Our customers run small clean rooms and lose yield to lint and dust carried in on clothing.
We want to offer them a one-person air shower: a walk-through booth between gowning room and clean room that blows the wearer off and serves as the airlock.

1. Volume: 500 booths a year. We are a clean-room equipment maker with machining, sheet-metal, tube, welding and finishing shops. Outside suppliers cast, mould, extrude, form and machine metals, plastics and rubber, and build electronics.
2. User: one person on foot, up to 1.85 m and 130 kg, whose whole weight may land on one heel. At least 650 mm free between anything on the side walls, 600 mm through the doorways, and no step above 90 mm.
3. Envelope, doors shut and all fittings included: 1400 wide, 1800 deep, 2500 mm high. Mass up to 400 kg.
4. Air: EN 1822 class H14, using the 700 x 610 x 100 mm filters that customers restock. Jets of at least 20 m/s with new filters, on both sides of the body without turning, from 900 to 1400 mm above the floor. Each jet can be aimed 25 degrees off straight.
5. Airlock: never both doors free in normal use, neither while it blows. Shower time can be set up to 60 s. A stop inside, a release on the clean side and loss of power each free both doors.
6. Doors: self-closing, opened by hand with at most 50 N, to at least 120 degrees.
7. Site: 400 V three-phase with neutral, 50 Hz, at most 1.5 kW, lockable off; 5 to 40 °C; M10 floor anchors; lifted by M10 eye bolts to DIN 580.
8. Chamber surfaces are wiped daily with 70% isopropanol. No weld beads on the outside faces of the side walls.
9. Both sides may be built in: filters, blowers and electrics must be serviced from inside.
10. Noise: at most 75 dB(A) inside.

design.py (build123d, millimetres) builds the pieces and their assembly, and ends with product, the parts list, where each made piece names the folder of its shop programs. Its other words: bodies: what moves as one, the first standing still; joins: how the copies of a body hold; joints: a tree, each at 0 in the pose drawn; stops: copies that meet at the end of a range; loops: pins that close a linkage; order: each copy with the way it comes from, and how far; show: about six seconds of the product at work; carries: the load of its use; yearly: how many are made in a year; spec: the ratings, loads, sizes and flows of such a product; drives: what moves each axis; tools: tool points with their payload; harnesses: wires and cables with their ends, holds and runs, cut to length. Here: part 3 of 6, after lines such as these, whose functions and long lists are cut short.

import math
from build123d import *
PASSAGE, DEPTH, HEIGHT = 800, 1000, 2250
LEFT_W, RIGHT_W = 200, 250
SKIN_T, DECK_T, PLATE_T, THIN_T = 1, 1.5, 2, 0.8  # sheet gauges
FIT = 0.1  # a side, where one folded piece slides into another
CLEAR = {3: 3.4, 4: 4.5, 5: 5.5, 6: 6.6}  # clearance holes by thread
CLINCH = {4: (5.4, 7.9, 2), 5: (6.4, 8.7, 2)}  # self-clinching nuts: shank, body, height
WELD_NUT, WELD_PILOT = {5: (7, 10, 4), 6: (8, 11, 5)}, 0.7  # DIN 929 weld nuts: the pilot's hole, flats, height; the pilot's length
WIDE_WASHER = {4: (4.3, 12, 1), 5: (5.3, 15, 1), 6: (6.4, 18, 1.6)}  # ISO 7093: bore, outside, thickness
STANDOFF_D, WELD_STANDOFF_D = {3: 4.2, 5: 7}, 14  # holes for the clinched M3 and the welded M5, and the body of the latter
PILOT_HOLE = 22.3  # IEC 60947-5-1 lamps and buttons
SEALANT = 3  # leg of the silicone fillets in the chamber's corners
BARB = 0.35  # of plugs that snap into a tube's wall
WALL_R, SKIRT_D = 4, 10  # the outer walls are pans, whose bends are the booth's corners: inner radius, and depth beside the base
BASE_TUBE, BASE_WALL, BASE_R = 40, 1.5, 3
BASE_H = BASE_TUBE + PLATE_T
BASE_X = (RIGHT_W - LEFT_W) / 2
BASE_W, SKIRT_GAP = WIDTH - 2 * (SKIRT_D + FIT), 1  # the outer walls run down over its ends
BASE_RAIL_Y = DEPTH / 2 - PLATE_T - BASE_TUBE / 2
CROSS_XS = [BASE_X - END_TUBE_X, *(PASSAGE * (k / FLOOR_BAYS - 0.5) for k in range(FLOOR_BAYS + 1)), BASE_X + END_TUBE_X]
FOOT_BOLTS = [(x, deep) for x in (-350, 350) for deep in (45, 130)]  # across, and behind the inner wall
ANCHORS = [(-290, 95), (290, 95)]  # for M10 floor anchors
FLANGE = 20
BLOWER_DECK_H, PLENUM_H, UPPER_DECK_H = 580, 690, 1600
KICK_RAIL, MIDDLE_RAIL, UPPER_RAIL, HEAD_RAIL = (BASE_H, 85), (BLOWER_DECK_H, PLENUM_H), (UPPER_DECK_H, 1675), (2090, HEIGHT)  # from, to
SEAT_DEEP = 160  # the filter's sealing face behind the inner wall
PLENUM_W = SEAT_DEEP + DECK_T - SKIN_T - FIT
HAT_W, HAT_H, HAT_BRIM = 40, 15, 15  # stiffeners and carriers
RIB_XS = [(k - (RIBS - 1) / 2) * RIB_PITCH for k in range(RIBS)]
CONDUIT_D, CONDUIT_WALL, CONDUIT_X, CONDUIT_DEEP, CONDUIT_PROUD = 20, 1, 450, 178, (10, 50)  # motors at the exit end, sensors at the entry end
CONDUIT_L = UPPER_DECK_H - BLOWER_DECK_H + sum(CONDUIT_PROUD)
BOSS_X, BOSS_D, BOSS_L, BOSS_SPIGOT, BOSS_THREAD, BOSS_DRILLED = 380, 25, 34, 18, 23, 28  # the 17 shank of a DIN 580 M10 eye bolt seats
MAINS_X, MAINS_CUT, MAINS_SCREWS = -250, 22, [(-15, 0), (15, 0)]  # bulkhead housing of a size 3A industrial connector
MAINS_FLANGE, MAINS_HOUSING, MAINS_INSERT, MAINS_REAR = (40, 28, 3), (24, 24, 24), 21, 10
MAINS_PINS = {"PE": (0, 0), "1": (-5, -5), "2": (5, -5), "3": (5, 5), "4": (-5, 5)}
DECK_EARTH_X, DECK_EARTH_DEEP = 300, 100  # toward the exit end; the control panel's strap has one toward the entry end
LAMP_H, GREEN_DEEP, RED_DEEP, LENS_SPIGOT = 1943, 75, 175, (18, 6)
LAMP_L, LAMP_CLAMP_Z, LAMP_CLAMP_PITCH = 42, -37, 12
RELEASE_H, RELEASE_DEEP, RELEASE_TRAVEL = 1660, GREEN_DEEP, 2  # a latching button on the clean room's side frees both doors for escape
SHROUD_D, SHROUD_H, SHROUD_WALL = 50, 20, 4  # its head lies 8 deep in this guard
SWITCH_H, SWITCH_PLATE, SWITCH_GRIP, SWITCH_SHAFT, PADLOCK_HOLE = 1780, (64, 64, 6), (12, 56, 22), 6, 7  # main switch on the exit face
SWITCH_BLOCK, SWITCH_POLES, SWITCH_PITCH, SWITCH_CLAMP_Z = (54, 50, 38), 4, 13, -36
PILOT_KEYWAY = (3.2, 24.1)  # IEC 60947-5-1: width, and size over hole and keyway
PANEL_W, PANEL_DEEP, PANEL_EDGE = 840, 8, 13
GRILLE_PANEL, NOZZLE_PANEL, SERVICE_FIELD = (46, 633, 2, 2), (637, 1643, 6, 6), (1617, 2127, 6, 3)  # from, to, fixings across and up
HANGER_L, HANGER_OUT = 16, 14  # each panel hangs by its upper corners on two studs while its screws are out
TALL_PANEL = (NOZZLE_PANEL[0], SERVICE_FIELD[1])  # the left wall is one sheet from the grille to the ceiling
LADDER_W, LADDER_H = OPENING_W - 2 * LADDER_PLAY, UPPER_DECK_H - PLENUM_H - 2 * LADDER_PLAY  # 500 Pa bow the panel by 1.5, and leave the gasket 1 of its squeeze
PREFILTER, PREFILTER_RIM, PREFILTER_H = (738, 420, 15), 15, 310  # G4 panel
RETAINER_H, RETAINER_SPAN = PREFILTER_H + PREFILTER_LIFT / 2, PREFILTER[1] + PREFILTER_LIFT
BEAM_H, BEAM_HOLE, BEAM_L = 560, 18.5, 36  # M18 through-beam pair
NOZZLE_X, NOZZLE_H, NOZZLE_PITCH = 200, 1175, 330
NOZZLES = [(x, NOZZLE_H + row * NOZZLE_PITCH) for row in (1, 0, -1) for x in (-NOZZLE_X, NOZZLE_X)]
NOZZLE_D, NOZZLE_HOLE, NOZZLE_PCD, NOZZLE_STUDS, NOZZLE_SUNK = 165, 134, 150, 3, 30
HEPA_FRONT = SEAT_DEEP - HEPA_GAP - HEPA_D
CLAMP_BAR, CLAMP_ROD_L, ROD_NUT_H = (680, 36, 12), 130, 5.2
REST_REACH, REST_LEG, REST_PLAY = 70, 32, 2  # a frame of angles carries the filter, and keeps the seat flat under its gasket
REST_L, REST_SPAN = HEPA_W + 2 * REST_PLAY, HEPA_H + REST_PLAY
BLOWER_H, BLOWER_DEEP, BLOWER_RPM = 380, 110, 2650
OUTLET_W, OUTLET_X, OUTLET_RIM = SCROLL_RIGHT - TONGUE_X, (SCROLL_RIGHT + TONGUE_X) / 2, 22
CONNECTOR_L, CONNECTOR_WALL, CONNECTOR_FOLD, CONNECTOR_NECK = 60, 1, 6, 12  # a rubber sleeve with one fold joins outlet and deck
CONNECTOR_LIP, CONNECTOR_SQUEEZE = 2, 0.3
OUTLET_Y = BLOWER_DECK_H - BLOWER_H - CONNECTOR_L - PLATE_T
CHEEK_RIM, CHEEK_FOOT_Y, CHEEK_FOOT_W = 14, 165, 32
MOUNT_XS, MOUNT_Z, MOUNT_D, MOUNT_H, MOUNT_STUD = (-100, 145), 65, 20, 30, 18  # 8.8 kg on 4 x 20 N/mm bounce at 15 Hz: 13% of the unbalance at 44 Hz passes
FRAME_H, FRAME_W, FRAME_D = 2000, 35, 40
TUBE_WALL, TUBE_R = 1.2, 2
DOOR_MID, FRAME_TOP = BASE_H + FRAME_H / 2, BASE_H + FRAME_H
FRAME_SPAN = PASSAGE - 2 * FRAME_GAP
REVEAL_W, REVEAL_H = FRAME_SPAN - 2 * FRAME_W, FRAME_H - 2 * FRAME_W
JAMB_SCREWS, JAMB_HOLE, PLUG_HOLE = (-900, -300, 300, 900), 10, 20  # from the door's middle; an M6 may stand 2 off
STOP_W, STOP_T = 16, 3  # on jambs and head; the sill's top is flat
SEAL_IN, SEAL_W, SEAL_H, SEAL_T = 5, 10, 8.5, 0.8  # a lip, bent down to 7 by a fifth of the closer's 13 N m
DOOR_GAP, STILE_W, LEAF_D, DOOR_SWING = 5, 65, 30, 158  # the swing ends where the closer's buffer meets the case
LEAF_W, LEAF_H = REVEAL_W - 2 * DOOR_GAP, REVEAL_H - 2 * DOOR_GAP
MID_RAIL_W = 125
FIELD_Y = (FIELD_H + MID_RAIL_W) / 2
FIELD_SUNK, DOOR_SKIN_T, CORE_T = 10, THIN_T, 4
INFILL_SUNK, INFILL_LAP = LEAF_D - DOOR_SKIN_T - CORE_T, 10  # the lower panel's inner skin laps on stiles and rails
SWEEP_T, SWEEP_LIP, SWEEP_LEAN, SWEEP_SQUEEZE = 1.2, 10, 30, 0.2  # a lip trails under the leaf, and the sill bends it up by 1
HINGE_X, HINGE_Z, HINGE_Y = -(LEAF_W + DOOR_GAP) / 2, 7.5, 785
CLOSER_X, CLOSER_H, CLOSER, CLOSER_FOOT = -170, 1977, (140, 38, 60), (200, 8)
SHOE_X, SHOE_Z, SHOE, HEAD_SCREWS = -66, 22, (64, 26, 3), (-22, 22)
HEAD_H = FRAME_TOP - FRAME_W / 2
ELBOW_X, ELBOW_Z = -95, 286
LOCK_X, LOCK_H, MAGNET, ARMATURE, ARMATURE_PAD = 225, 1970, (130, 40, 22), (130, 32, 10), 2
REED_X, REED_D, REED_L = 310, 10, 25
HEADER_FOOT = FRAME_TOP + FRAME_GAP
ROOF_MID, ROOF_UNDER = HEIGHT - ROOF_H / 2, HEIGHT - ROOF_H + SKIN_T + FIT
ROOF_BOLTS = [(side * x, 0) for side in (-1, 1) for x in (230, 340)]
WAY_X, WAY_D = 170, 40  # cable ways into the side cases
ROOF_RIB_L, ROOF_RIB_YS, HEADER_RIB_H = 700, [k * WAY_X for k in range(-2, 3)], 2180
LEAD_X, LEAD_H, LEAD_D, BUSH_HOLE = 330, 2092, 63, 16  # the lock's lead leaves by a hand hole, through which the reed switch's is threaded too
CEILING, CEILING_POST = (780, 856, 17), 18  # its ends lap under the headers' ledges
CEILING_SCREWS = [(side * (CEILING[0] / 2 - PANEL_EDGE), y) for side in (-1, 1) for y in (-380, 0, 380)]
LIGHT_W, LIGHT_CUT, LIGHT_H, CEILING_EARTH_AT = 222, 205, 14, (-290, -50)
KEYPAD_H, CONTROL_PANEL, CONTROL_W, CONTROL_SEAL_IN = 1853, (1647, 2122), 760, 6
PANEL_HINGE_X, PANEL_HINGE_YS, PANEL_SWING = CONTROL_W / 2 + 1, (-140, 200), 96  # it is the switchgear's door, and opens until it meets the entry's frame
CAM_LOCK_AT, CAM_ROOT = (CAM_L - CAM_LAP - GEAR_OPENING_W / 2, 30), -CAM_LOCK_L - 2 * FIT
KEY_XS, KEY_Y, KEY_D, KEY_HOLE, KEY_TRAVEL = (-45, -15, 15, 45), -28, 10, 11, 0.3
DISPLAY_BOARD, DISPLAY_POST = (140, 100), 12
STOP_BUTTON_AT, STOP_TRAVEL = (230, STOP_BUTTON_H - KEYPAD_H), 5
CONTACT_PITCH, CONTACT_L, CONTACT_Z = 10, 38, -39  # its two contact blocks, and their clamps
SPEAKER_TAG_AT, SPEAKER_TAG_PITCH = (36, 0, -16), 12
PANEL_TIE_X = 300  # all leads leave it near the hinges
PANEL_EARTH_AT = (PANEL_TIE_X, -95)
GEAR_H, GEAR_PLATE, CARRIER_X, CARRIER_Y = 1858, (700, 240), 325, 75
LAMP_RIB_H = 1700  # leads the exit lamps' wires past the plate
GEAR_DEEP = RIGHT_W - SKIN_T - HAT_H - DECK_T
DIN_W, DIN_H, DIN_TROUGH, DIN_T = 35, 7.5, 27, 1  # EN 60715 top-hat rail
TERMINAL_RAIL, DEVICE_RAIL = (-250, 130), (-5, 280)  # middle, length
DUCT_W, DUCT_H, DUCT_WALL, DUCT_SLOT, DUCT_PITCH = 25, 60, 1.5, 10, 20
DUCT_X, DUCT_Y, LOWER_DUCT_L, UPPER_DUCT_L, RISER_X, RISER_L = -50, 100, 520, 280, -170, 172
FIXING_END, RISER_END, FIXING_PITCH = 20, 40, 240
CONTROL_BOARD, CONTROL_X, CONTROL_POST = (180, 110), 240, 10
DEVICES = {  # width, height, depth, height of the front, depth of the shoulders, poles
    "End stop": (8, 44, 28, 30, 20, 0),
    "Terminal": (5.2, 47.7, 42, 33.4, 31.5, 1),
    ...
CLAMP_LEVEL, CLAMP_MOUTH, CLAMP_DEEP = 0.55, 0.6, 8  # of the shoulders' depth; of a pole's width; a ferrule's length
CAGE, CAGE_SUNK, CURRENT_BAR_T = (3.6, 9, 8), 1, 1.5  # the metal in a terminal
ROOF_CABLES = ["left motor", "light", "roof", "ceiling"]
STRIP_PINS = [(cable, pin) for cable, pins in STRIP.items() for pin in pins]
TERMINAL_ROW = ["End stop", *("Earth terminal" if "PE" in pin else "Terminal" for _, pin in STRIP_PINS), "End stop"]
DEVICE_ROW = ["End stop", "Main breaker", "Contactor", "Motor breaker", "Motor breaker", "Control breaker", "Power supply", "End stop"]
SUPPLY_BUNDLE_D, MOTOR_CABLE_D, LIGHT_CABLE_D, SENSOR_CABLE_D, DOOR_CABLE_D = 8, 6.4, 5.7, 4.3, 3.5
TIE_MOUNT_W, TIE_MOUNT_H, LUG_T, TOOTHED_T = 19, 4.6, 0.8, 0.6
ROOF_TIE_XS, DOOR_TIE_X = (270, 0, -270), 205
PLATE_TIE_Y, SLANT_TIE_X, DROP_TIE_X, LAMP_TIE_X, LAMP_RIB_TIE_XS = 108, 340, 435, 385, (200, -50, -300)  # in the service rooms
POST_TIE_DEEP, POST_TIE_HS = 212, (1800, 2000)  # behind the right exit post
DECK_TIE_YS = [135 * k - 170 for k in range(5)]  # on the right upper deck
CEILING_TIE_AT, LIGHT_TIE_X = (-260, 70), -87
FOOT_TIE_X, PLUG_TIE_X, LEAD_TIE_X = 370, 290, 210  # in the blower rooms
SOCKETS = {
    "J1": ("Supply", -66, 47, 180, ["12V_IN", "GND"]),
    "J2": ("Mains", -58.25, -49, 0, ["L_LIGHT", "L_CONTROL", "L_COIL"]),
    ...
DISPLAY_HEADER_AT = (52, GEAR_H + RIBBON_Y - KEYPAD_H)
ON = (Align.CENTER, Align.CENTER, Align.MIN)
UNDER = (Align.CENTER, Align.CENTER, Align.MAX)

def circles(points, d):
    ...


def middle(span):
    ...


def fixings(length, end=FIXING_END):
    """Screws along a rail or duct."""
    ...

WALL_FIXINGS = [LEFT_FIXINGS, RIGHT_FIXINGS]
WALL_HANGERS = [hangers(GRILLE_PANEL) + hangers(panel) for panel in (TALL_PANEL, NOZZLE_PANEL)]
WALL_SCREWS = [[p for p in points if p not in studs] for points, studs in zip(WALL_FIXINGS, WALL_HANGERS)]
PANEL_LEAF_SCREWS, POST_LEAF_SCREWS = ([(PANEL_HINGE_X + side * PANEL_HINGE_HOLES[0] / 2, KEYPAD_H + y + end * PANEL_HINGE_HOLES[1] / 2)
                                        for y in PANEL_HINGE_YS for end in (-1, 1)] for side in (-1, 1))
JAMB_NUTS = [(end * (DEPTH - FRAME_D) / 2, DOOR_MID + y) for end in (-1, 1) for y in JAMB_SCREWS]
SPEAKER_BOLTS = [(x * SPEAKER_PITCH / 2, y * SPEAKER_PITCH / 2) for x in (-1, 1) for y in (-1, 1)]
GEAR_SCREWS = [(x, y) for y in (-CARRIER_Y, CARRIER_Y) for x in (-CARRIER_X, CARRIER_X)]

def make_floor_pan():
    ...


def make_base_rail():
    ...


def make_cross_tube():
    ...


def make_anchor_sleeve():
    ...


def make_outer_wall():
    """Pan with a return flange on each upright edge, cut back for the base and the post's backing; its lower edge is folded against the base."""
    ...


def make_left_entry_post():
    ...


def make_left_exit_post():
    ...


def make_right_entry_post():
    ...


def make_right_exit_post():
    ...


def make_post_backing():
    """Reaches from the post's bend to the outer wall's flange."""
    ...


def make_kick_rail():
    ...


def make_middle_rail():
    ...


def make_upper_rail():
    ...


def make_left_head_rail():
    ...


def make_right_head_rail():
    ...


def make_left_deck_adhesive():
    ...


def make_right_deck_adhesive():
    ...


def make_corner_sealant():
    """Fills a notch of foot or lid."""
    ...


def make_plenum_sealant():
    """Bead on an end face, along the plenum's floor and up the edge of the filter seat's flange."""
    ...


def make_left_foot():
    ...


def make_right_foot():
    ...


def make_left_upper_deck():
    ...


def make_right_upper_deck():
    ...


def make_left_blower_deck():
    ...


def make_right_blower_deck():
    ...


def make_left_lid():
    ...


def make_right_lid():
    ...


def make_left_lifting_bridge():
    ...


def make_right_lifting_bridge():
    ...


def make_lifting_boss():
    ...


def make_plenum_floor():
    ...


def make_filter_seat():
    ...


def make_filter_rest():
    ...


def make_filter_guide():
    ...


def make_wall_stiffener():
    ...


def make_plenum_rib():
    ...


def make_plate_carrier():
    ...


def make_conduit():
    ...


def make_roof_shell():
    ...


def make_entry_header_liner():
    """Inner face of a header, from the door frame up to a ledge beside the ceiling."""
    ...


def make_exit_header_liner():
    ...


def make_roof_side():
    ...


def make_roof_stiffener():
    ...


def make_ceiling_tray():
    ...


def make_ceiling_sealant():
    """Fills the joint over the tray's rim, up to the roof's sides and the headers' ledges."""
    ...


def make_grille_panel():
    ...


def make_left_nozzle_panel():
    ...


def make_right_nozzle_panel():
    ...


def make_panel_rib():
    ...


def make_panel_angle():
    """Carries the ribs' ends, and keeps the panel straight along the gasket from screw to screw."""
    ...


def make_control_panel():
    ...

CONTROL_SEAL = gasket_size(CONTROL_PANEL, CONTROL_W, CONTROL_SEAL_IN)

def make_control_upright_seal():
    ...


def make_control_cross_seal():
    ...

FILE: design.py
def make_rail_device(name, lever=False):
    """Case that clips on the rail, whose face is z = 0, with a clamp for each pole above and below."""
    width, height, depth, nose, shoulder, poles = DEVICES[name]
    with BuildPart() as case:
        with Locations((0, 0, -5.5)):
            Box(width, height, shoulder + 5.5, align=ON)
        Box(width, nose, depth, align=ON)
        Box(width, DIN_W - 3, 5.5, align=UNDER, mode=Mode.SUBTRACT)
        Box(width, DIN_W, DIN_T, align=UNDER, mode=Mode.SUBTRACT)
        if poles:
            mouth = min(CLAMP_MOUTH * width / poles, 8)
            with Locations((0, 0, CLAMP_LEVEL * shoulder)):
                with GridLocations(width / poles, height, poles, 2):
                    Box(mouth, 2 * CLAMP_DEEP, mouth, mode=Mode.SUBTRACT)
            with Locations((0, 0, shoulder)):
                with GridLocations(width / poles, (height + nose) / 2, poles, 2):
                    Hole(0.4 * mouth, 4)
        if lever:
            with Locations((0, 6, depth)):
                Box(width - 8, 7, 9, align=ON)
    return case.part


def make_terminal_clamp(earthed=False):
    """Current bar with a screw cage at each end; an earth terminal's has a foot on the rail."""
    width, height, _, nose, shoulder, _ = DEVICES["Terminal"]
    level, mouth, span = CLAMP_LEVEL * shoulder, CLAMP_MOUTH * width, height - 2 * CAGE_SUNK - CAGE[1]
    with BuildPart() as clamp:
        with Locations((0, 0, level)):
            Box(CAGE[0], span, CURRENT_BAR_T)
            with GridLocations(0, span, 1, 2):
                Box(*CAGE)
            with GridLocations(0, (height + nose) / 2, 1, 2):
                Cylinder(0.4 * mouth, shoulder - level - 2, align=ON)
            with GridLocations(0, height, 1, 2):
                Box(mouth, 2 * CLAMP_DEEP, mouth, mode=Mode.SUBTRACT)
        if earthed:
            Box(CAGE[0], CAGE[1], level, align=ON)
            Box(CAGE[0], DIN_W, CURRENT_BAR_T, align=ON)
    return clamp.part


def make_terminal(earthed=False):
    with BuildPart() as housing:
        add(make_rail_device("Terminal"))
        add(make_terminal_clamp(earthed), mode=Mode.SUBTRACT)
    return housing.part


def make_wire_duct(length, riser_side=0, end=FIXING_END):
    """Slotted duct; one finger is broken out where the riser meets it."""
    with BuildPart() as duct:
        Box(length, DUCT_W, DUCT_H, align=ON)
        with Locations((0, 0, DUCT_WALL)):
            Box(length, DUCT_W - 2 * DUCT_WALL, DUCT_H, align=ON, mode=Mode.SUBTRACT)
        with Locations((0, 0, 8)):
            with GridLocations(DUCT_PITCH, 0, length // DUCT_PITCH, 1):
                Box(DUCT_SLOT, DUCT_W, DUCT_H, align=ON, mode=Mode.SUBTRACT)
            if riser_side:
                with Locations((RISER_X - DUCT_X, riser_side * DUCT_W / 2)):
                    Box(DUCT_PITCH, DUCT_W, DUCT_H, align=ON, mode=Mode.SUBTRACT)
        with Locations(*fixings(length, end)):
            Hole(CLEAR[4] / 2)
    return duct.part


def make_duct_cover(length):
    with BuildPart() as cover:
        with Locations((0, 0, 1.2)):
            Box(length, DUCT_W + 2.4, 6, align=UNDER)
        Box(length, DUCT_W, DUCT_H, align=UNDER, mode=Mode.SUBTRACT)
    return cover.part


def make_lamp_body():
    with BuildPart() as body:
        Cylinder(14.5, 3, align=ON)
        Cylinder(11, LAMP_L, align=UNDER)
        with Locations((0, 0, 3)):
            Hole(LENS_SPIGOT[0] / 2, LENS_SPIGOT[1])
        with Locations((-12, 0, -LAMP_L), (12, 0, -LAMP_L)):  # a bay for each terminal
            Box(22, 13.6, 9, align=ON, mode=Mode.SUBTRACT)
        with Locations((-LAMP_CLAMP_PITCH / 2, 0, LAMP_CLAMP_Z), (LAMP_CLAMP_PITCH / 2, 0, LAMP_CLAMP_Z)):
            Cylinder(3.25, 4, align=ON)
    return body.part


def make_lamp_lens():
    with BuildPart() as lens:
        with Locations((0, 0, 3)):
            Cylinder(13.5, 9, align=ON)
            Cylinder(LENS_SPIGOT[0] / 2, LENS_SPIGOT[1], align=UNDER)
        fillet(lens.edges().group_by(Axis.Z)[-1], 3.6)
    return lens.part


def make_release_button_body():
    with BuildPart() as body:
        Cylinder(SHROUD_D / 2, SHROUD_H, align=ON)
        with Locations((0, 0, 3)):
            Cylinder(SHROUD_D / 2 - SHROUD_WALL, SHROUD_H, align=ON, mode=Mode.SUBTRACT)
        fillet(body.edges().group_by(Axis.Z)[-1], 1.5)
        Cylinder(11, 13, align=UNDER)
        with Locations((0, 0, 3)):
            Hole(LENS_SPIGOT[0] / 2 + FIT, LENS_SPIGOT[1] + RELEASE_TRAVEL)
    return body.part


def make_release_button_lens():
    with BuildPart() as lens:
        with Locations((0, 0, 3 + RELEASE_TRAVEL)):
            Cylinder(13.5, 9 - RELEASE_TRAVEL, align=ON)
            Cylinder(LENS_SPIGOT[0] / 2, LENS_SPIGOT[1] + RELEASE_TRAVEL, align=UNDER)
        fillet(lens.edges().group_by(Axis.Z)[-1], 3.6)
    return lens.part


PADLOCK_AT = (SWITCH_GRIP[1] / 2 - PADLOCK_HOLE, SWITCH_PLATE[2] + SWITCH_GRIP[2] / 2)  # off the shaft, and above the post


def make_main_switch_plate():
    """Switched off, the grip lies against the lug, and a padlock passes through both."""
    with BuildPart() as plate:
        with BuildSketch():
            RectangleRounded(SWITCH_PLATE[0], SWITCH_PLATE[1], 5)
        extrude(amount=SWITCH_PLATE[2])
        with BuildSketch(Plane.XZ.offset(SWITCH_GRIP[0] / 2)):
            with Locations((-PADLOCK_AT[0], PADLOCK_AT[1])):
                Rectangle(2 * PADLOCK_HOLE, SWITCH_GRIP[2])
                Circle(PADLOCK_HOLE / 2, mode=Mode.SUBTRACT)
        extrude(amount=6)
        Cylinder(11, 13, align=UNDER)
        Box(PILOT_KEYWAY[0] - 2 * FIT, PILOT_KEYWAY[1] - PILOT_HOLE / 2 - FIT, SKIN_T - FIT, align=(Align.CENTER, Align.MIN, Align.MAX))
        Hole((SWITCH_SHAFT + FIT) / 2)
    return plate.part


def make_main_switch_grip():
    with BuildPart() as grip:
        with Locations((0, 0, SWITCH_PLATE[2] + FIT)):
            Box(*SWITCH_GRIP, align=ON)
            fillet(grip.edges().filter_by(Axis.Z) + grip.edges().group_by(Axis.Z)[-1], 2)
            Cylinder(SWITCH_GRIP[0], 6, align=ON)
            Cylinder(SWITCH_SHAFT / 2, SWITCH_PLATE[2] + 13, align=UNDER)
        extrude(Plane.YZ * circles([PADLOCK_AT], PADLOCK_HOLE), SWITCH_GRIP[0], both=True, mode=Mode.SUBTRACT)
    return grip.part


def make_main_switch_contacts():
    with BuildPart() as contacts:
        with Locations((0, 0, -13)):
            Box(36, 36, 6, align=UNDER)
        with Locations((0, 0, -19)):
            Box(*SWITCH_BLOCK, align=UNDER)
        fillet(contacts.edges().filter_by(Axis.Z), 2)
        with Locations((0, 0, SWITCH_CLAMP_Z)):
            with GridLocations(SWITCH_PITCH, SWITCH_BLOCK[1], SWITCH_POLES, 2):
                Box(6, 2 * CLAMP_DEEP, 6, mode=Mode.SUBTRACT)
    return contacts.part


def make_ring_nut():
    with BuildPart() as nut:
        Cylinder(14.5, 5, align=ON)
        Hole(11)
        with PolarLocations(15, 12):
            Hole(1.5)
    return nut.part


def make_stop_button_body():
    with BuildPart() as body:
        Cylinder(14.75, 11, align=ON)
        fillet(body.edges().group_by(Axis.Z)[-1], 1.2)
        Cylinder(11, 13, align=UNDER)
        with Locations((0, 0, 11)):
            Hole(9.1, STOP_TRAVEL + 5)
    return body.part


def make_stop_button_head():
    with BuildPart() as head:
        with Locations((0, 0, 20)):
            Cylinder(20, 19, align=ON)
        fillet(head.edges().group_by(Axis.Z)[-1], 9.5)
        fillet(head.edges().group_by(Axis.Z)[0], 1.5)
        with Locations((0, 0, 6)):
            Cylinder(9, 14, align=ON)
    return head.part


def make_button_contacts(blocks):
    with BuildPart() as contacts:
        with Locations((0, 0, -13)):
            Box(29.5, 29.5, 6, align=UNDER)
        fillet(contacts.edges().filter_by(Axis.Z), 2)
        with Locations((0, 0, -19)):
            with GridLocations(CONTACT_PITCH, 0, blocks, 1):
                Box(9.7, CONTACT_L, 28, align=UNDER)
        with Locations((0, 0, CONTACT_Z)):
            with GridLocations(CONTACT_PITCH, CONTACT_L, blocks, 2):
                Box(4.5, 12, 4.5, mode=Mode.SUBTRACT)
    return contacts.part


def make_speaker():
    with BuildPart() as speaker:
        with BuildSketch():
            RectangleRounded(66, 66, 6.5)
        extrude(amount=-2)
        with BuildSketch(Plane.XZ):  # basket and magnet
            Polygon((0, -33), (22.5, -33), (22.5, -19), (25.5, -19), (30, -2), (0, -2), align=None)
        revolve(axis=Axis.Z)
        Cone(9, 27, 14, align=UNDER, mode=Mode.SUBTRACT)
        with Locations(*SPEAKER_BOLTS):
            Hole(1.8)
        with Locations(SPEAKER_TAG_AT):  # solder tags
            with GridLocations(0, SPEAKER_TAG_PITCH, 1, 2):
                Box(13, 2.8, 0.8, align=(Align.MAX, Align.CENTER, Align.CENTER))
    return speaker.part


def make_beam_sensor():
    with BuildPart() as sensor:
        Cylinder(12, 4, align=ON)
        fillet(sensor.edges().group_by(Axis.Z)[-1], 2)
        with Locations((0, 0, 4)):
            Hole(7, 0.5)
        Cylinder(9, BEAM_L, align=UNDER)
        with Locations((0, 0, -BEAM_L)):  # IEC 61076-2-104 M8 socket
            Cylinder(4, 7, align=ON, mode=Mode.SUBTRACT)
    return sensor.part


def make_ceiling_light():
    with BuildPart() as light:
        with BuildSketch():
            RectangleRounded(LIGHT_W, LIGHT_W, 4)
        extrude(amount=-3)
        with Locations((0, 0, -3)):  # diffuser
            Box(LIGHT_W - 36, LIGHT_W - 36, 1, align=ON, mode=Mode.SUBTRACT)
        with BuildSketch():
            RectangleRounded(LIGHT_CUT - 8, LIGHT_CUT - 0.6, 4)
        extrude(amount=LIGHT_H)
        Box(90, 40, 36, align=ON)  # driver
        with BuildSketch(Plane.XZ):  # spring clips
            edge = LIGHT_CUT / 2
            Polygon((edge - 1, 0), (edge, 0), (edge, SKIN_T), (edge + 0.6, SKIN_T), (edge, LIGHT_H), (edge - 1, LIGHT_H), align=None)
            mirror(about=Plane.YZ)
        extrude(amount=12, both=True)
    return light.part


def make_mains_inlet():
    with BuildPart() as inlet:
        Box(*MAINS_FLANGE, align=ON)
        Box(*MAINS_HOUSING, align=ON)
        Box(MAINS_INSERT, MAINS_INSERT, MAINS_REAR, align=UNDER)
        fillet(inlet.edges().filter_by(Axis.Z), 3)
        with Locations(*MAINS_SCREWS):
            Hole(CLEAR[3] / 2)
        with BuildSketch(Plane.XY.offset(MAINS_HOUSING[2])):  # shroud round the five pins
            RectangleRounded(MAINS_INSERT, MAINS_INSERT, 2)
            with Locations(*MAINS_PINS.values()):
                Circle(1.25, mode=Mode.SUBTRACT)
        extrude(amount=-12, mode=Mode.SUBTRACT)
        extrude(Plane.XY.offset(-MAINS_REAR) * circles(MAINS_PINS.values(), 3), 8, mode=Mode.SUBTRACT)  # screw clamps
    return inlet.part


def make_grommet(hole, bore, grip, outside, flange):
    with BuildPart() as grommet:
        with Locations((0, 0, flange / 2), (0, 0, -grip - flange / 2)):
            Cylinder(outside / 2, flange)
        fillet(grommet.edges(), 0.4 * flange)
        Cylinder(hole / 2, grip, align=UNDER)
        Hole(bore / 2)
        fillet(grommet.edges().filter_by(GeomType.CIRCLE).filter_by(lambda e: abs(e.radius - bore / 2) < 0.01), 0.2 * flange)
    return grommet.part


def make_conduit_bush(bore):
    with BuildPart() as bush:
        Cylinder(CONDUIT_D / 2 + 1, 3, align=ON)
        Cylinder(CONDUIT_D / 2 - CONDUIT_WALL, 10, align=UNDER)
        Hole(bore / 2)
    return bush.part


def make_snap_bush():
    with BuildPart() as bush:
        Cylinder(REED_D / 2 + 1.5, 1.5, align=ON)
        Cylinder(REED_D / 2, 6, align=UNDER)
        with Locations((0, 0, -TUBE_WALL)):
            Cone(REED_D / 2, REED_D / 2 + BARB, 3, align=UNDER)
        Hole(REED_D / 2 - 1.1)
    return bush.part


def make_tie_mount():
    with BuildPart() as mount:
        with BuildSketch():
            RectangleRounded(TIE_MOUNT_W, TIE_MOUNT_W, 2)
        extrude(amount=1.8)
        Box(9, 9, TIE_MOUNT_H, align=ON)
        with Locations((0, 0, 1.8)):  # the tie passes under the bridge
            Box(4.2, 9, 1.6, align=ON, mode=Mode.SUBTRACT)
    return mount.part


# Standard fasteners


def make_dome_screw(d, length, head, height, socket=0):
    """Button head with a hexagon socket, or pan head with a cross recess."""
    with BuildPart() as screw:
        with BuildSketch(Plane.XZ):
            with BuildLine():
                rim = (0.15 if socket else 0.45) * height
                Polyline((0.22 * head, height), (0, height), (0, -length), (d / 2, -length), (d / 2, 0), (head / 2, 0), (head / 2, rim))
                RadiusArc((0.22 * head, height), (head / 2, rim), 0.55 * head)
            make_face()
        revolve(axis=Axis.Z)
        with BuildSketch(Plane.XY.offset(height)):
            if socket:
                RegularPolygon(socket / 2, 6, major_radius=False)
            else:
                Rectangle(0.4 * head, 0.12 * head)
                Rectangle(0.12 * head, 0.4 * head)
        extrude(amount=-0.6 * height, mode=Mode.SUBTRACT)
    return screw.part


def make_countersunk_screw(d, length, head, socket):
    with BuildPart() as screw:
        Cone(d / 2, head / 2, (head - d) / 2, align=UNDER)
        Cylinder(d / 2, length, align=UNDER)
        with BuildSketch():
            RegularPolygon(socket / 2, 6, major_radius=False)
        extrude(amount=-0.4 * d, mode=Mode.SUBTRACT)
    return screw.part


def make_hex_bolt(d, length, flats, height):
    with BuildPart() as bolt:
        with BuildSketch():
            RegularPolygon(flats / 2, 6, major_radius=False)
        extrude(amount=height)
        Cylinder(d / 2, length, align=UNDER)
    return bolt.part


def make_nut(d, flats, height):
    with BuildPart() as nut:
        with BuildSketch():
            RegularPolygon(flats / 2, 6, major_radius=False)
        extrude(amount=height)
        Hole(d / 2)
    return nut.part


def make_lock_nut(d, flats, height, overall):
    with BuildPart() as nut:
        add(make_nut(d, flats, height))
        Cylinder(flats / 2 - 0.5, overall, align=ON)  # collar round the nylon ring
        Hole(d / 2)
    return nut.part


def make_dome_nut():
    with BuildPart() as nut:
        Cylinder(3.8, 10, align=ON)
        fillet(nut.edges().group_by(Axis.Z)[-1], 3.6)
        add(make_nut(5, 8, 4))
        Cylinder(2.5, 6, align=ON, mode=Mode.SUBTRACT)
    return nut.part


def make_weld_nut(d):
    hole, flats, height = WELD_NUT[d]
    with BuildPart() as nut:
        add(make_nut(d, flats, height))
        Cylinder((hole - FIT) / 2, WELD_PILOT, align=UNDER)
        Hole(d / 2)
    return nut.part


def make_weld_standoff(length):
    with BuildPart() as standoff:
        Cylinder(WELD_STANDOFF_D / 2, length, align=ON)
        Cylinder((STANDOFF_D[5] - FIT) / 2, WELD_PILOT, align=UNDER)
        Hole(2.5)
    return standoff.part


def make_hanger_stud():
    with BuildPart() as stud:
        Cylinder(2.5, HANGER_L, align=UNDER)
        with BuildSketch():
            RegularPolygon(1.25, 6, major_radius=False)
        extrude(amount=-3, mode=Mode.SUBTRACT)
    return stud.part


def make_wing_nut():
    with BuildPart() as nut:
        Cone(6, 4.8, 7.8, align=ON)
        with BuildSketch(Plane.XZ):
            Polygon((4, 2.8), (5.5, 2.8), (11.5, 7.3), (15, 13.8), (10.2, 15.6), (4, 7.8), align=None)
            mirror(about=Plane.YZ)
        extrude(amount=1.2, both=True)
        Hole(3)
    return nut.part


def make_sleeve(bore, outside, height):
    """Washer or standoff."""
    with BuildPart() as sleeve:
        Cylinder(outside / 2, height, align=ON)
        Hole(bore / 2)
    return sleeve.part


def make_toothed_washer():
    with BuildPart() as washer:
        Cylinder(5, TOOTHED_T, align=ON)
        with PolarLocations(5, 8):
            Box(2.6, 1.6, TOOTHED_T, align=ON, mode=Mode.SUBTRACT)
        Hole(5.3 / 2)
    return washer.part


def make_clinch_nut(d):
    shank, body, height = CLINCH[d]
    with BuildPart() as nut:
        Cylinder(body / 2, height, align=ON)
        Cylinder(shank / 2, 0.9, align=UNDER)
        Hole(d / 2)
    return nut.part


def make_weld_stud(d, length):
    with BuildPart() as stud:
        Cylinder(d / 2 + 0.75, 1, align=ON)
        Cylinder(d / 2, length, align=ON)
    return stud.part


def make_clinch_stud(d, length):
    with BuildPart() as stud:
        Cylinder(d / 2, length, align=ON)
    return stud.part


def make_clamp_rod():
    with BuildPart() as rod:
        Cylinder(3, CLAMP_ROD_L, align=UNDER)
    return rod.part


def make_hole_plug():
    with BuildPart() as plug:
        Cylinder(PLUG_HOLE / 2 + 2, 1.5, align=ON)
        Cylinder(PLUG_HOLE / 2, 9.5, align=UNDER)
        with Locations((0, 0, -TUBE_WALL)):
            Cone(PLUG_HOLE / 2, PLUG_HOLE / 2 + BARB, 4, align=UNDER)
        Cylinder(PLUG_HOLE / 2 - 1.1, 9.5, align=UNDER, mode=Mode.SUBTRACT)
    return plug.part


# Places

HALF_TURN, BACK = Rot(0, 0, 180), Rot(180, 0, 0)
LEVEL = Rot(-90, 0, 0)  # in a wall or door: the piece's z points up, its y inward
HUNG = HALF_TURN * LEVEL
LEFT = Plane((-PASSAGE / 2, 0, 0), (0, 1, 0), (1, 0, 0)).location
RIGHT = HALF_TURN * LEFT
ENTRY = Plane((0, -DEPTH / 2, 0), (1, 0, 0), (0, -1, 0)).location
EXIT = HALF_TURN * ENTRY
CASES, DOORS = ((LEFT, LEFT_W), (RIGHT, RIGHT_W)), ((ENTRY, 1), (EXIT, -1))
WALLS = [LEFT, RIGHT]


def on(places, points=((0, 0),), z=0, turn=Location()):
    """A place at each point of each of the places."""
    return [place * Pos(x, y, z) * turn for place in places for x, y in points]


def on_doors(points, z=0, turn=Location()):
    return [door * Pos(hand * x, y, z) * turn for door, hand in DOORS for x, y in points]


def on_post(end, height, deep):
    """A place on the right case's entry face (1) or exit face (-1)."""
    return RIGHT * Pos(end * DEPTH / 2, height, -deep) * Rot(0, 90 * end, 0)


def uprights(places, width):
    """Left and right member of a frame round each place."""
    return [place * Pos(side * width / 2, 0) * Rot(0, 0, 90 * side) for place in places for side in (-1, 1)]


def crossbars(places, height):
    """Lower and upper member of a frame round each place."""
    return [place * Pos(0, side * height / 2) * Rot(0, 0, 90 + 90 * side) for place in places for side in (-1, 1)]


def aimed(start, height):
    """Each closer's link, from its pivot toward the elbow."""
    return [door * Pos(hand * start[0], height, start[1]) * LEVEL * Rot(0, 0, math.degrees(math.atan2(start[1] - ELBOW_Z, hand * (ELBOW_X - start[0]))))
            for door, hand in DOORS]


def put_at(places, piece):
    return [place * piece for place in places]


PANEL_BACK = PANEL_DEEP - SKIN_T
blowers = on(WALLS, [(0, BLOWER_H)], -BLOWER_DEEP)
mounts = [blower * Pos(x, -CHEEK_FOOT_Y, z) * LEVEL for blower in blowers for x in MOUNT_XS for z in (-MOUNT_Z, MOUNT_Z)]
outlets = on(blowers, [(OUTLET_X, OUTLET_Y + PLATE_T)], 0, LEVEL)
connector_lips = [outlet * end * Pos(0, 0, CONNECTOR_LIP - CONNECTOR_SQUEEZE) for outlet in outlets for end in (Location(), Pos(0, 0, CONNECTOR_L) * BACK)]
seats = on(WALLS, [(0, NOZZLE_H)], -SEAT_DEEP)
filter_frames = on(seats, [(0, REST_PLAY / 2)])
filters = on(WALLS, [(0, NOZZLE_H)], -HEPA_FRONT)
prefilters = on(WALLS, [(0, PREFILTER_H)], PANEL_BACK - PREFILTER[2])
retainers = on(crossbars(on(WALLS, [(0, RETAINER_H)], PANEL_BACK), RETAINER_SPAN), turn=HALF_TURN)
nozzles = on(WALLS, NOZZLES, PANEL_DEEP - NOZZLE_SUNK)
grille_backs, nozzle_backs = (on(WALLS, [(0, middle(panel))], PANEL_BACK, BACK) for panel in (GRILLE_PANEL, NOZZLE_PANEL))

service_back, control_back = (on([wall], [(0, middle(panel))], PANEL_BACK, BACK) for wall, panel in zip(WALLS, (SERVICE_FIELD, CONTROL_PANEL)))
panel_standoffs, panel_screws, panel_hangers = (on([LEFT], left) + on([RIGHT], right) for left, right in (WALL_FIXINGS, WALL_SCREWS, WALL_HANGERS))
feet = on(WALLS, [(0, BASE_H)], 0, LEVEL)
decks = on(WALLS, [(0, BLOWER_DECK_H), (0, UPPER_DECK_H)], 0, LEVEL)
case_corners = [wall * Pos(0, height, SKIN_T - width) * Rot(0, 0, turn) * Pos(DEPTH / 2 - 2 * SKIN_T, 0) * LEVEL
                for wall, width in CASES for height in (BASE_H + FLANGE / 2, HEIGHT - FLANGE / 2) for turn in (0, 180)]
plenum_ends = on(WALLS, [(end * (DEPTH / 2 - SKIN_T - SEALANT / 2), PLENUM_H) for end in (-1, 1)], FLANGE - SEAT_DEEP - DECK_T)
ladders = on(WALLS, [(0, middle((PLENUM_H, UPPER_DECK_H)))], PANEL_BACK, BACK)
panel_ribs = [ladder * Pos(x, 0) * Rot(0, 0, 0 if k % 2 else 180) for ladder in ladders for k, x in enumerate(RIB_XS)]  # feet toward the nozzles
lifting_points = [wall * Pos(x, HEIGHT, -width / 2) * HUNG for wall, width in CASES for x in (-BOSS_X, BOSS_X)]
conduits = [Pos(side * (PASSAGE / 2 + CONDUIT_DEEP), end * CONDUIT_X, BLOWER_DECK_H - CONDUIT_PROUD[0]) for end in (1, -1) for side in (-1, 1)]
bushes = [conduit * end for conduit in conduits for end in (BACK, Pos(0, 0, CONDUIT_L))]
ceiling = Pos(0, 0, ROOF_UNDER - CEILING_POST - SKIN_T)
headers, lead_grommets = on_doors([(0, HEADER_FOOT)], -FRAME_D), on_doors([(LEAD_X, LEAD_H)], -FRAME_D)
doors = on_doors([(0, DOOR_MID)])
windows = on_doors([(0, DOOR_MID + FIELD_Y)])
lower_fields = on_doors([(0, DOOR_MID - FIELD_Y)], -INFILL_SUNK, BACK)
mid_rails = on(doors, [(0, -MID_RAIL_W / 2)])
inner_beads = on(windows, z=FIELD_SUNK - LEAF_D)
jambs, frame_bars = uprights(doors, FRAME_SPAN), crossbars(doors, FRAME_H)
stiles, leaf_rails = uprights(doors, LEAF_W), crossbars(doors, LEAF_H)
jamb_stops = [door * Pos(0, 0, STOP_T / 2 - FRAME_D) * Rot(0, turn, 0) * Pos(REVEAL_W / 2, 0, -STOP_T / 2) * Rot(0, 0, 90) for door in doors for turn in (180, 0)]
jamb_seals = uprights(on(doors, [(0, -SEAL_IN / 2)], STOP_T - FRAME_D), REVEAL_W - 2 * SEAL_IN)
sweeps = on(leaf_rails[::2], z=-LEAF_D)
sweep_strips = on(sweeps, z=SWEEP_SQUEEZE - SWEEP_T)
hinges = [door * Pos(hand * HINGE_X, DOOR_MID + y) * Rot(0, 0, 90 - 90 * hand) for door, hand in DOORS for y in (-HINGE_Y, HINGE_Y)]
hinge_seats = [hinge * Pos(side * DOOR_GAP / 2, 0, -LEAF_D / 2) * Rot(0, -90 * side, 90) for side in (-1, 1) for hinge in hinges]
closers, shoes = on_doors([(CLOSER_X, CLOSER_H)]), on_doors([(SHOE_X, HEAD_H)])
locks, lock_seats = on_doors([(LOCK_X, LOCK_H)]), on_doors([(LOCK_X, HEAD_H)], -FRAME_D, BACK)
keypad = RIGHT * Pos(0, KEYPAD_H, PANEL_DEEP)
stop_button, cam_lock = keypad * Pos(*STOP_BUTTON_AT) * Rot(0, 0, 90), keypad * Pos(*CAM_LOCK_AT)
panel_hinges = on([keypad], [(PANEL_HINGE_X, y) for y in PANEL_HINGE_YS])
keys = on([keypad], [(x, KEY_Y) for x in KEY_XS], -DISPLAY_POST)
gear = RIGHT * Pos(0, GEAR_H, -GEAR_DEEP)
ducts = [gear * Pos(DUCT_X, -DUCT_Y), gear * Pos(DUCT_X, DUCT_Y), gear * Pos(RISER_X, 0) * Rot(0, 0, 90)]
lamps = [on_post(end, LAMP_H, deep) for deep in (GREEN_DEEP, RED_DEEP) for end in (1, -1)]
release_button, main_switch = on_post(-1, RELEASE_H, RELEASE_DEEP) * Rot(0, 0, 90), on_post(-1, SWITCH_H, RIGHT_W / 2)
mains_inlet = RIGHT * Pos(MAINS_X, HEIGHT, -RIGHT_W / 2) * LEVEL
earths = [*(Pos(side * (PASSAGE / 2 + DECK_EARTH_DEEP), DECK_EARTH_X, UPPER_DECK_H) for side in (-1, 1)), *on(WALLS, [(0, ROOF_MID)]),
          keypad * Pos(*PANEL_EARTH_AT) * BACK, ceiling * Pos(*CEILING_EARTH_AT), Pos(PASSAGE / 2 + DECK_EARTH_DEEP, -DECK_EARTH_X, UPPER_DECK_H)]


def row_xs(row, rail):
    """Middles of the devices that stand side by side on a rail."""
    widths = [DEVICES[name][0] for name in row]
    return [rail[0] + sum(widths[:k]) + (width - sum(widths)) / 2 for k, width in enumerate(widths)]


def rail_xs(device):
    return [x for x, name in zip(row_xs(TERMINAL_ROW, TERMINAL_RAIL) + row_xs(DEVICE_ROW, DEVICE_RAIL), TERMINAL_ROW + DEVICE_ROW) if name == device]


def on_rail(device):
    return on([gear], [(x, 0) for x in rail_xs(device)], DIN_H)


def strip_x(*cables):
    """Middle of those cables' terminals."""
    xs = [x for x, (cable, _) in zip(row_xs(TERMINAL_ROW, TERMINAL_RAIL)[1:], STRIP_PINS) if cable in cables]
    return middle((xs[0], xs[-1]))


# Level stiffeners, each with the middle of its crown

CROWN = Pos(0, 0, HAT_H)
UNDER_CROWN = CROWN.inverse() * Rot(0, 0, 90)
SKINS = [wall * Pos(0, 0, SKIN_T - width) for wall, width in CASES]
SERVICE_RIBS = [(0, GEAR_H - CARRIER_Y), (0, GEAR_H + CARRIER_Y)]
plenum_ribs = on(SKINS, [(x, BLOWER_DECK_H + SKIN_T) for x in RIB_XS])
wall_ribs = on(SKINS, [(0, BLOWER_H)], turn=CROWN) + on(SKINS[:1], SERVICE_RIBS, turn=CROWN) + on(SKINS[1:], [(0, LAMP_RIB_H)], turn=CROWN)
carriers = on(SKINS[1:], SERVICE_RIBS, turn=CROWN)
roof_ribs = [Pos(0, y, HEIGHT - SKIN_T) * BACK * CROWN for y in ROOF_RIB_YS] + on_doors([(0, HEADER_RIB_H)], -SKIN_T, BACK * CROWN)


def numbered(piece, places):
    return [(f"{piece}-{k}", place) for k, place in enumerate(places, 1)]


LEFT_BLOWER_RIB, RIGHT_BLOWER_RIB, LEFT_LOWER_RIB, LEFT_UPPER_RIB, LAMP_RIB = numbered("Wall stiffener", wall_ribs)
LOWER_CARRIER, UPPER_CARRIER = numbered("Plate carrier", carriers)
ENTRY_RIB, SIGNAL_RIB, MIDDLE_RIB, MAINS_RIB, EXIT_RIB, ENTRY_HEADER, EXIT_HEADER = numbered("Roof stiffener", roof_ribs)


# Tie mounts by the cable that they lead, each with the copy that it sticks on; a spot is across, up, and the cable's heading


def stuck(copy, face, *spots):
    return [(copy, face * Pos(x, y) * Rot(0, 0, heading)) for x, y, heading in spots]


def on_rib(rib, heading, *xs):
    return stuck(*rib, *((x, 0, heading) for x in xs))


def behind_post(end, deep, *heights):
    return [spot for height in heights
            for spot in stuck(f"Right {'entry' if end > 0 else 'exit'} post-1", on_post(end, height, deep) * Pos(0, 0, -SKIN_T) * BACK, (0, 0, 90))]


PLATE_FACE, PANEL_REAR = ("Mounting plate-1", gear), ("Control panel-1", keypad * Pos(0, 0, -SKIN_T) * BACK)
TIES = {
    "mains": behind_post(-1, RIGHT_W / 2, POST_TIE_HS[1]),
    "switched": behind_post(-1, POST_TIE_DEEP, *POST_TIE_HS),
    "supply": stuck(*PLATE_FACE, (strip_x("supply"), PLATE_TIE_Y, -90)),
    "right motor": stuck(*PLATE_FACE, (strip_x("right motor"), PLATE_TIE_Y, 90)) + on_rib(UPPER_CARRIER, -90, -DROP_TIE_X) + on_rib(LOWER_CARRIER, -90, -DROP_TIE_X)
    + on_rib(RIGHT_BLOWER_RIB, 0, -FOOT_TIE_X),
    "right plug": on_rib(RIGHT_BLOWER_RIB, 0, -PLUG_TIE_X),
    "right lead": on_rib(RIGHT_BLOWER_RIB, 0, -LEAD_TIE_X),
    "roof mains": stuck(*PLATE_FACE, (strip_x(*ROOF_CABLES), PLATE_TIE_Y, 90)) + on_rib(MAINS_RIB, 180, *ROOF_TIE_XS),
    "left motor": on_rib(LEFT_UPPER_RIB, -60, SLANT_TIE_X) + on_rib(LEFT_LOWER_RIB, -90, DROP_TIE_X) + on_rib(LEFT_BLOWER_RIB, 180, FOOT_TIE_X),
    "left plug": on_rib(LEFT_BLOWER_RIB, 180, PLUG_TIE_X),
    "left lead": on_rib(LEFT_BLOWER_RIB, 180, LEAD_TIE_X),
    "roof signals": stuck(*PLATE_FACE, (CONTROL_X + SOCKETS["J3"][1], PLATE_TIE_Y, 90)) + on_rib(SIGNAL_RIB, 180, *ROOF_TIE_XS),
    "entry door": on_rib(ENTRY_RIB, 90, DOOR_TIE_X) + on_rib(ENTRY_HEADER, 90, DOOR_TIE_X),
    "exit door": on_rib(MIDDLE_RIB, -90, DOOR_TIE_X) + on_rib(EXIT_RIB, -90, DOOR_TIE_X) + on_rib(EXIT_HEADER, 90, -DOOR_TIE_X),
    "emitter": on_rib(LEFT_UPPER_RIB, -120, -SLANT_TIE_X) + on_rib(LEFT_LOWER_RIB, -90, -DROP_TIE_X) + on_rib(LEFT_BLOWER_RIB, 0, -FOOT_TIE_X),
    "receiver": on_rib(LOWER_CARRIER, -90, DROP_TIE_X) + on_rib(RIGHT_BLOWER_RIB, 180, FOOT_TIE_X, LEAD_TIE_X, 2 * LEAD_TIE_X - FOOT_TIE_X),
    "entry lamps": on_rib(UPPER_CARRIER, 90, LAMP_TIE_X),
    "exit lamps": stuck(*PLATE_FACE, (CONTROL_X + SOCKETS["J5"][1], -PLATE_TIE_Y, -90)) + on_rib(LAMP_RIB, 180, *LAMP_RIB_TIE_XS) + on_rib(UPPER_CARRIER, 90, -LAMP_TIE_X),
    "release": stuck("Right upper deck-1", Pos(PASSAGE / 2 + RELEASE_DEEP, 0, UPPER_DECK_H + SKIN_T), *((0, y, 90) for y in DECK_TIE_YS)),
    "ceiling": stuck("Ceiling tray-1", ceiling * Pos(0, 0, SKIN_T), (*CEILING_TIE_AT, -90)) + stuck("Ceiling light-1", ceiling * Pos(0, 0, LIGHT_H), (LIGHT_TIE_X, 0, 0)),
    "panel": stuck(*PLATE_FACE, (CONTROL_X + SOCKETS["J7"][1], -PLATE_TIE_Y, -90)) + stuck(*PANEL_REAR, (PANEL_TIE_X, 25, 180), (STOP_BUTTON_AT[0] - 25, 90, 90)),
    "speaker": stuck(*PANEL_REAR, (100, 80, 180), (-70, 80, 200)),
    "ribbon": stuck(*PANEL_REAR, (PANEL_TIE_X, -DISPLAY_HEADER_AT[1], 180)),
    "stop": stuck(*PLATE_FACE, (CONTROL_X + SOCKETS["J8"][1], -PLATE_TIE_Y, -90)) + stuck(*PANEL_REAR, (PANEL_TIE_X, 55, 180), (STOP_BUTTON_AT[0] + 25, 90, 90)),
}
tie_mounts = [(f"{cable} {k}", copy, place) for cable, mounts in TIES.items() for k, (copy, place) in enumerate(mounts, 1)]


if __name__ == "__main__":
    clinch_m4, clinch_m5, weld_m5, weld_m6 = make_clinch_nut(4), make_clinch_nut(5), make_weld_nut(5), make_weld_nut(6)
    nut_m4, nut_m5, nut_m6 = make_nut(4, 7, 3.2), make_nut(5, 8, 4.7), make_nut(6, 10, ROD_NUT_H)
    washer_m5, washer_m6, wide_m5 = make_sleeve(5.3, 10, 1), make_sleeve(6.4, 12, 1.6), make_sleeve(*WIDE_WASHER[5])
    button_m5x8, button_m5x10, button_m5x12 = (make_dome_screw(5, length, 9.5, 2.75, 3) for length in (8, 10, 12))
    pan_m4x6, pan_m4x8, pan_m4x10 = (make_dome_screw(4, length, 8, 3.1) for length in (6, 8, 10))
    bolt_m6x12 = make_hex_bolt(6, 12, 10, 4)

    assembly = Compound(children=[
        Pos(BASE_X, 0, BASE_H) * BACK * make_floor_pan(),  # Floor pan-1
        *put_at([Pos(BASE_X, y, BASE_TUBE / 2) for y in (-BASE_RAIL_Y, BASE_RAIL_Y)], make_base_rail()),  # Base rail
        *put_at([Pos(x, 0, BASE_TUBE / 2) * Rot(0, 0, 90) for x in CROSS_XS], make_cross_tube()),  # Cross tube
        *put_at(on(feet, ANCHORS, -BASE_H), make_anchor_sleeve()),  # Anchor sleeve
        *put_at(on(feet, FOOT_BOLTS, -PLATE_T, BACK), weld_m6),  # Floor nut
        *put_at(on(feet, FOOT_BOLTS, DECK_T), washer_m6),  # Floor washer
        *put_at(on(feet, FOOT_BOLTS, DECK_T + 1.6), bolt_m6x12),  # Floor bolt

        *put_at([wall * Pos(0, middle((SKIRT_GAP, HEIGHT)), -width) for wall, width in CASES], make_outer_wall()),  # Outer wall
        LEFT * make_left_entry_post(),  # Left entry post-1
        LEFT * make_left_exit_post(),  # Left exit post-1
        RIGHT * make_right_entry_post(),  # Right entry post-1
        RIGHT * make_right_exit_post(),  # Right exit post-1
        *put_at(on_doors([(-(PASSAGE + LEFT_W - SKIRT_D) / 2 - SKIN_T, CLOSER_H)], -SKIN_T, BACK), make_post_backing()),  # Post backing
        feet[0] * make_left_foot(),  # Left foot-1
        feet[1] * make_right_foot(),  # Right foot-1
        LEFT * Pos(0, BLOWER_DECK_H) * LEVEL * make_left_blower_deck(),  # Left blower deck-1
        RIGHT * Pos(0, BLOWER_DECK_H) * LEVEL * make_right_blower_deck(),  # Right blower deck-1
        LEFT * Pos(0, UPPER_DECK_H) * LEVEL * make_left_upper_deck(),  # Left upper deck-1
        RIGHT * Pos(0, UPPER_DECK_H) * LEVEL * make_right_upper_deck(),  # Right upper deck-1
        LEFT * Pos(0, HEIGHT) * HUNG * make_left_lid(),  # Left lid-1
        RIGHT * Pos(0, HEIGHT) * HUNG * make_right_lid(),  # Right lid-1
        *put_at(on(WALLS, [(0, middle(KICK_RAIL))], -SKIN_T), make_kick_rail()),  # Kick rail
        *put_at(on(WALLS, [(0, middle(MIDDLE_RAIL))], -SKIN_T), make_middle_rail()),  # Middle rail
        *put_at(on(WALLS, [(0, middle(UPPER_RAIL))], -SKIN_T), make_upper_rail()),  # Upper rail
        LEFT * Pos(0, middle(HEAD_RAIL), -SKIN_T) * make_left_head_rail(),  # Left head rail-1
        RIGHT * Pos(0, middle(HEAD_RAIL), -SKIN_T) * make_right_head_rail(),  # Right head rail-1
        *put_at(on(WALLS, [(0, PLENUM_H)], -SKIN_T - FIT - PLENUM_W / 2, HUNG), make_plenum_floor()),  # Plenum floor
        *put_at(on(seats, z=-DECK_T), make_filter_seat()),  # Filter seat
        *put_at(crossbars(filter_frames, REST_SPAN), make_filter_rest()),  # Filter rest
        *put_at(uprights(filter_frames, REST_L), make_filter_guide()),  # Filter guide
        *put_at(on(wall_ribs, turn=UNDER_CROWN), make_wall_stiffener()),  # Wall stiffener
        *put_at(plenum_ribs, make_plenum_rib()),  # Plenum rib
        *put_at(decks[:2], make_left_deck_adhesive()),  # Left deck adhesive
        *put_at(decks[2:], make_right_deck_adhesive()),  # Right deck adhesive
        *put_at(case_corners, make_corner_sealant()),  # Corner sealant
        *put_at(plenum_ends, make_plenum_sealant()),  # Plenum sealant
        *put_at(on(carriers, turn=UNDER_CROWN), make_plate_carrier()),  # Plate carrier
        *put_at(on([gear], GEAR_SCREWS, -DECK_T - SKIN_T, BACK), clinch_m5),  # Carrier nut
        *put_at(conduits, make_conduit()),  # Conduit
        *put_at(bushes[:4], make_conduit_bush(MOTOR_CABLE_D)),  # Conduit bush
        *put_at(bushes[4:], make_conduit_bush(SENSOR_CABLE_D)),  # Small conduit bush
        *put_at(lifting_points, make_lifting_boss()),  # Lifting boss
        *put_at(on(lifting_points[:2], z=SKIN_T), make_left_lifting_bridge()),  # Left lifting bridge
        *put_at(on(lifting_points[2:], z=SKIN_T), make_right_lifting_bridge()),  # Right lifting bridge
        *put_at(on(WALLS, JAMB_NUTS, -SKIN_T, BACK), weld_m6),  # Jamb nut
        *put_at(panel_standoffs, make_weld_standoff(PANEL_BACK)),  # Panel standoff
        *put_at(on(panel_standoffs, z=PANEL_DEEP), wide_m5),  # Panel washer
        *put_at(on(panel_screws, z=PANEL_DEEP + WIDE_WASHER[5][2]), button_m5x8),  # Panel screw
        *put_at(on(panel_hangers, z=HANGER_OUT), make_hanger_stud()),  # Hanger stud
        *put_at(on(panel_hangers, z=PANEL_DEEP + WIDE_WASHER[5][2]), make_dome_nut()),  # Hanger nut

        Pos(0, 0, HEADER_FOOT) * make_roof_shell(),  # Roof shell-1
        *put_at(on(WALLS, [(0, ROOF_MID)]), make_roof_side()),  # Roof side
        *put_at(on(roof_ribs, turn=UNDER_CROWN), make_roof_stiffener()),  # Roof stiffener
        headers[0] * make_entry_header_liner(),  # Entry header liner-1
        headers[1] * make_exit_header_liner(),  # Exit header liner-1
        *put_at([place for _, _, place in tie_mounts], make_tie_mount()),  # Tie mount
        *put_at(on(on(WALLS, [(0, ROOF_MID)]), ROOF_BOLTS, -SKIN_T, BACK), weld_m6),  # Roof nut
        *put_at(on(on(WALLS, [(0, ROOF_MID)]), ROOF_BOLTS, SKIN_T), washer_m6),  # Roof washer
        *put_at(on(on(WALLS, [(0, ROOF_MID)]), ROOF_BOLTS, SKIN_T + 1.6), bolt_m6x12),  # Roof bolt
        *put_at(on(WALLS, [(-WAY_X, ROOF_MID), (WAY_X, ROOF_MID)], SKIN_T), make_grommet(WAY_D, 32, 2 * SKIN_T, 48, 2.2)),  # Way grommet
        *put_at(on(lead_grommets, z=SKIN_T), make_grommet(LEAD_D, DOOR_CABLE_D, SKIN_T, 72, 2)),  # Lead grommet
        *put_at(on_doors([(REED_X, FRAME_TOP)], -LEAF_D / 2, LEVEL), make_snap_bush()),  # Snap bush
        ceiling * make_ceiling_tray(),  # Ceiling tray-1
        ceiling * make_ceiling_light(),  # Ceiling light-1
        *put_at(on([ceiling], CEILING_SCREWS, SKIN_T + CEILING_POST, BACK), make_weld_standoff(CEILING_POST)),  # Ceiling standoff
        *put_at(on([ceiling], CEILING_SCREWS, 0, BACK), wide_m5),  # Ceiling washer
        *put_at(on([ceiling], CEILING_SCREWS, -WIDE_WASHER[5][2], BACK), button_m5x12),  # Ceiling screw
        ceiling * Pos(0, 0, CEILING[2]) * make_ceiling_sealant(),  # Ceiling sealant-1

        *put_at(on(WALLS, [(0, middle(GRILLE_PANEL))], PANEL_DEEP), make_grille_panel()),  # Grille panel
        LEFT * Pos(0, middle(TALL_PANEL), PANEL_DEEP) * make_left_nozzle_panel(),  # Left nozzle panel-1
        RIGHT * Pos(0, middle(NOZZLE_PANEL), PANEL_DEEP) * make_right_nozzle_panel(),  # Right nozzle panel-1
        *put_at(panel_ribs, make_panel_rib()),  # Panel rib
        *put_at(crossbars(ladders, LADDER_H), make_panel_angle()),  # Panel angle
        keypad * make_control_panel(),  # Control panel-1
        *put_at(crossbars(control_back, CONTROL_SEAL[1]), make_control_cross_seal()),  # Control cross seal
        *put_at(uprights(control_back, CONTROL_SEAL[0]), make_control_upright_seal()),  # Control upright seal
        *put_at(on([RIGHT], POST_LEAF_SCREWS), make_weld_standoff(PANEL_DEEP)),  # Hinge standoff
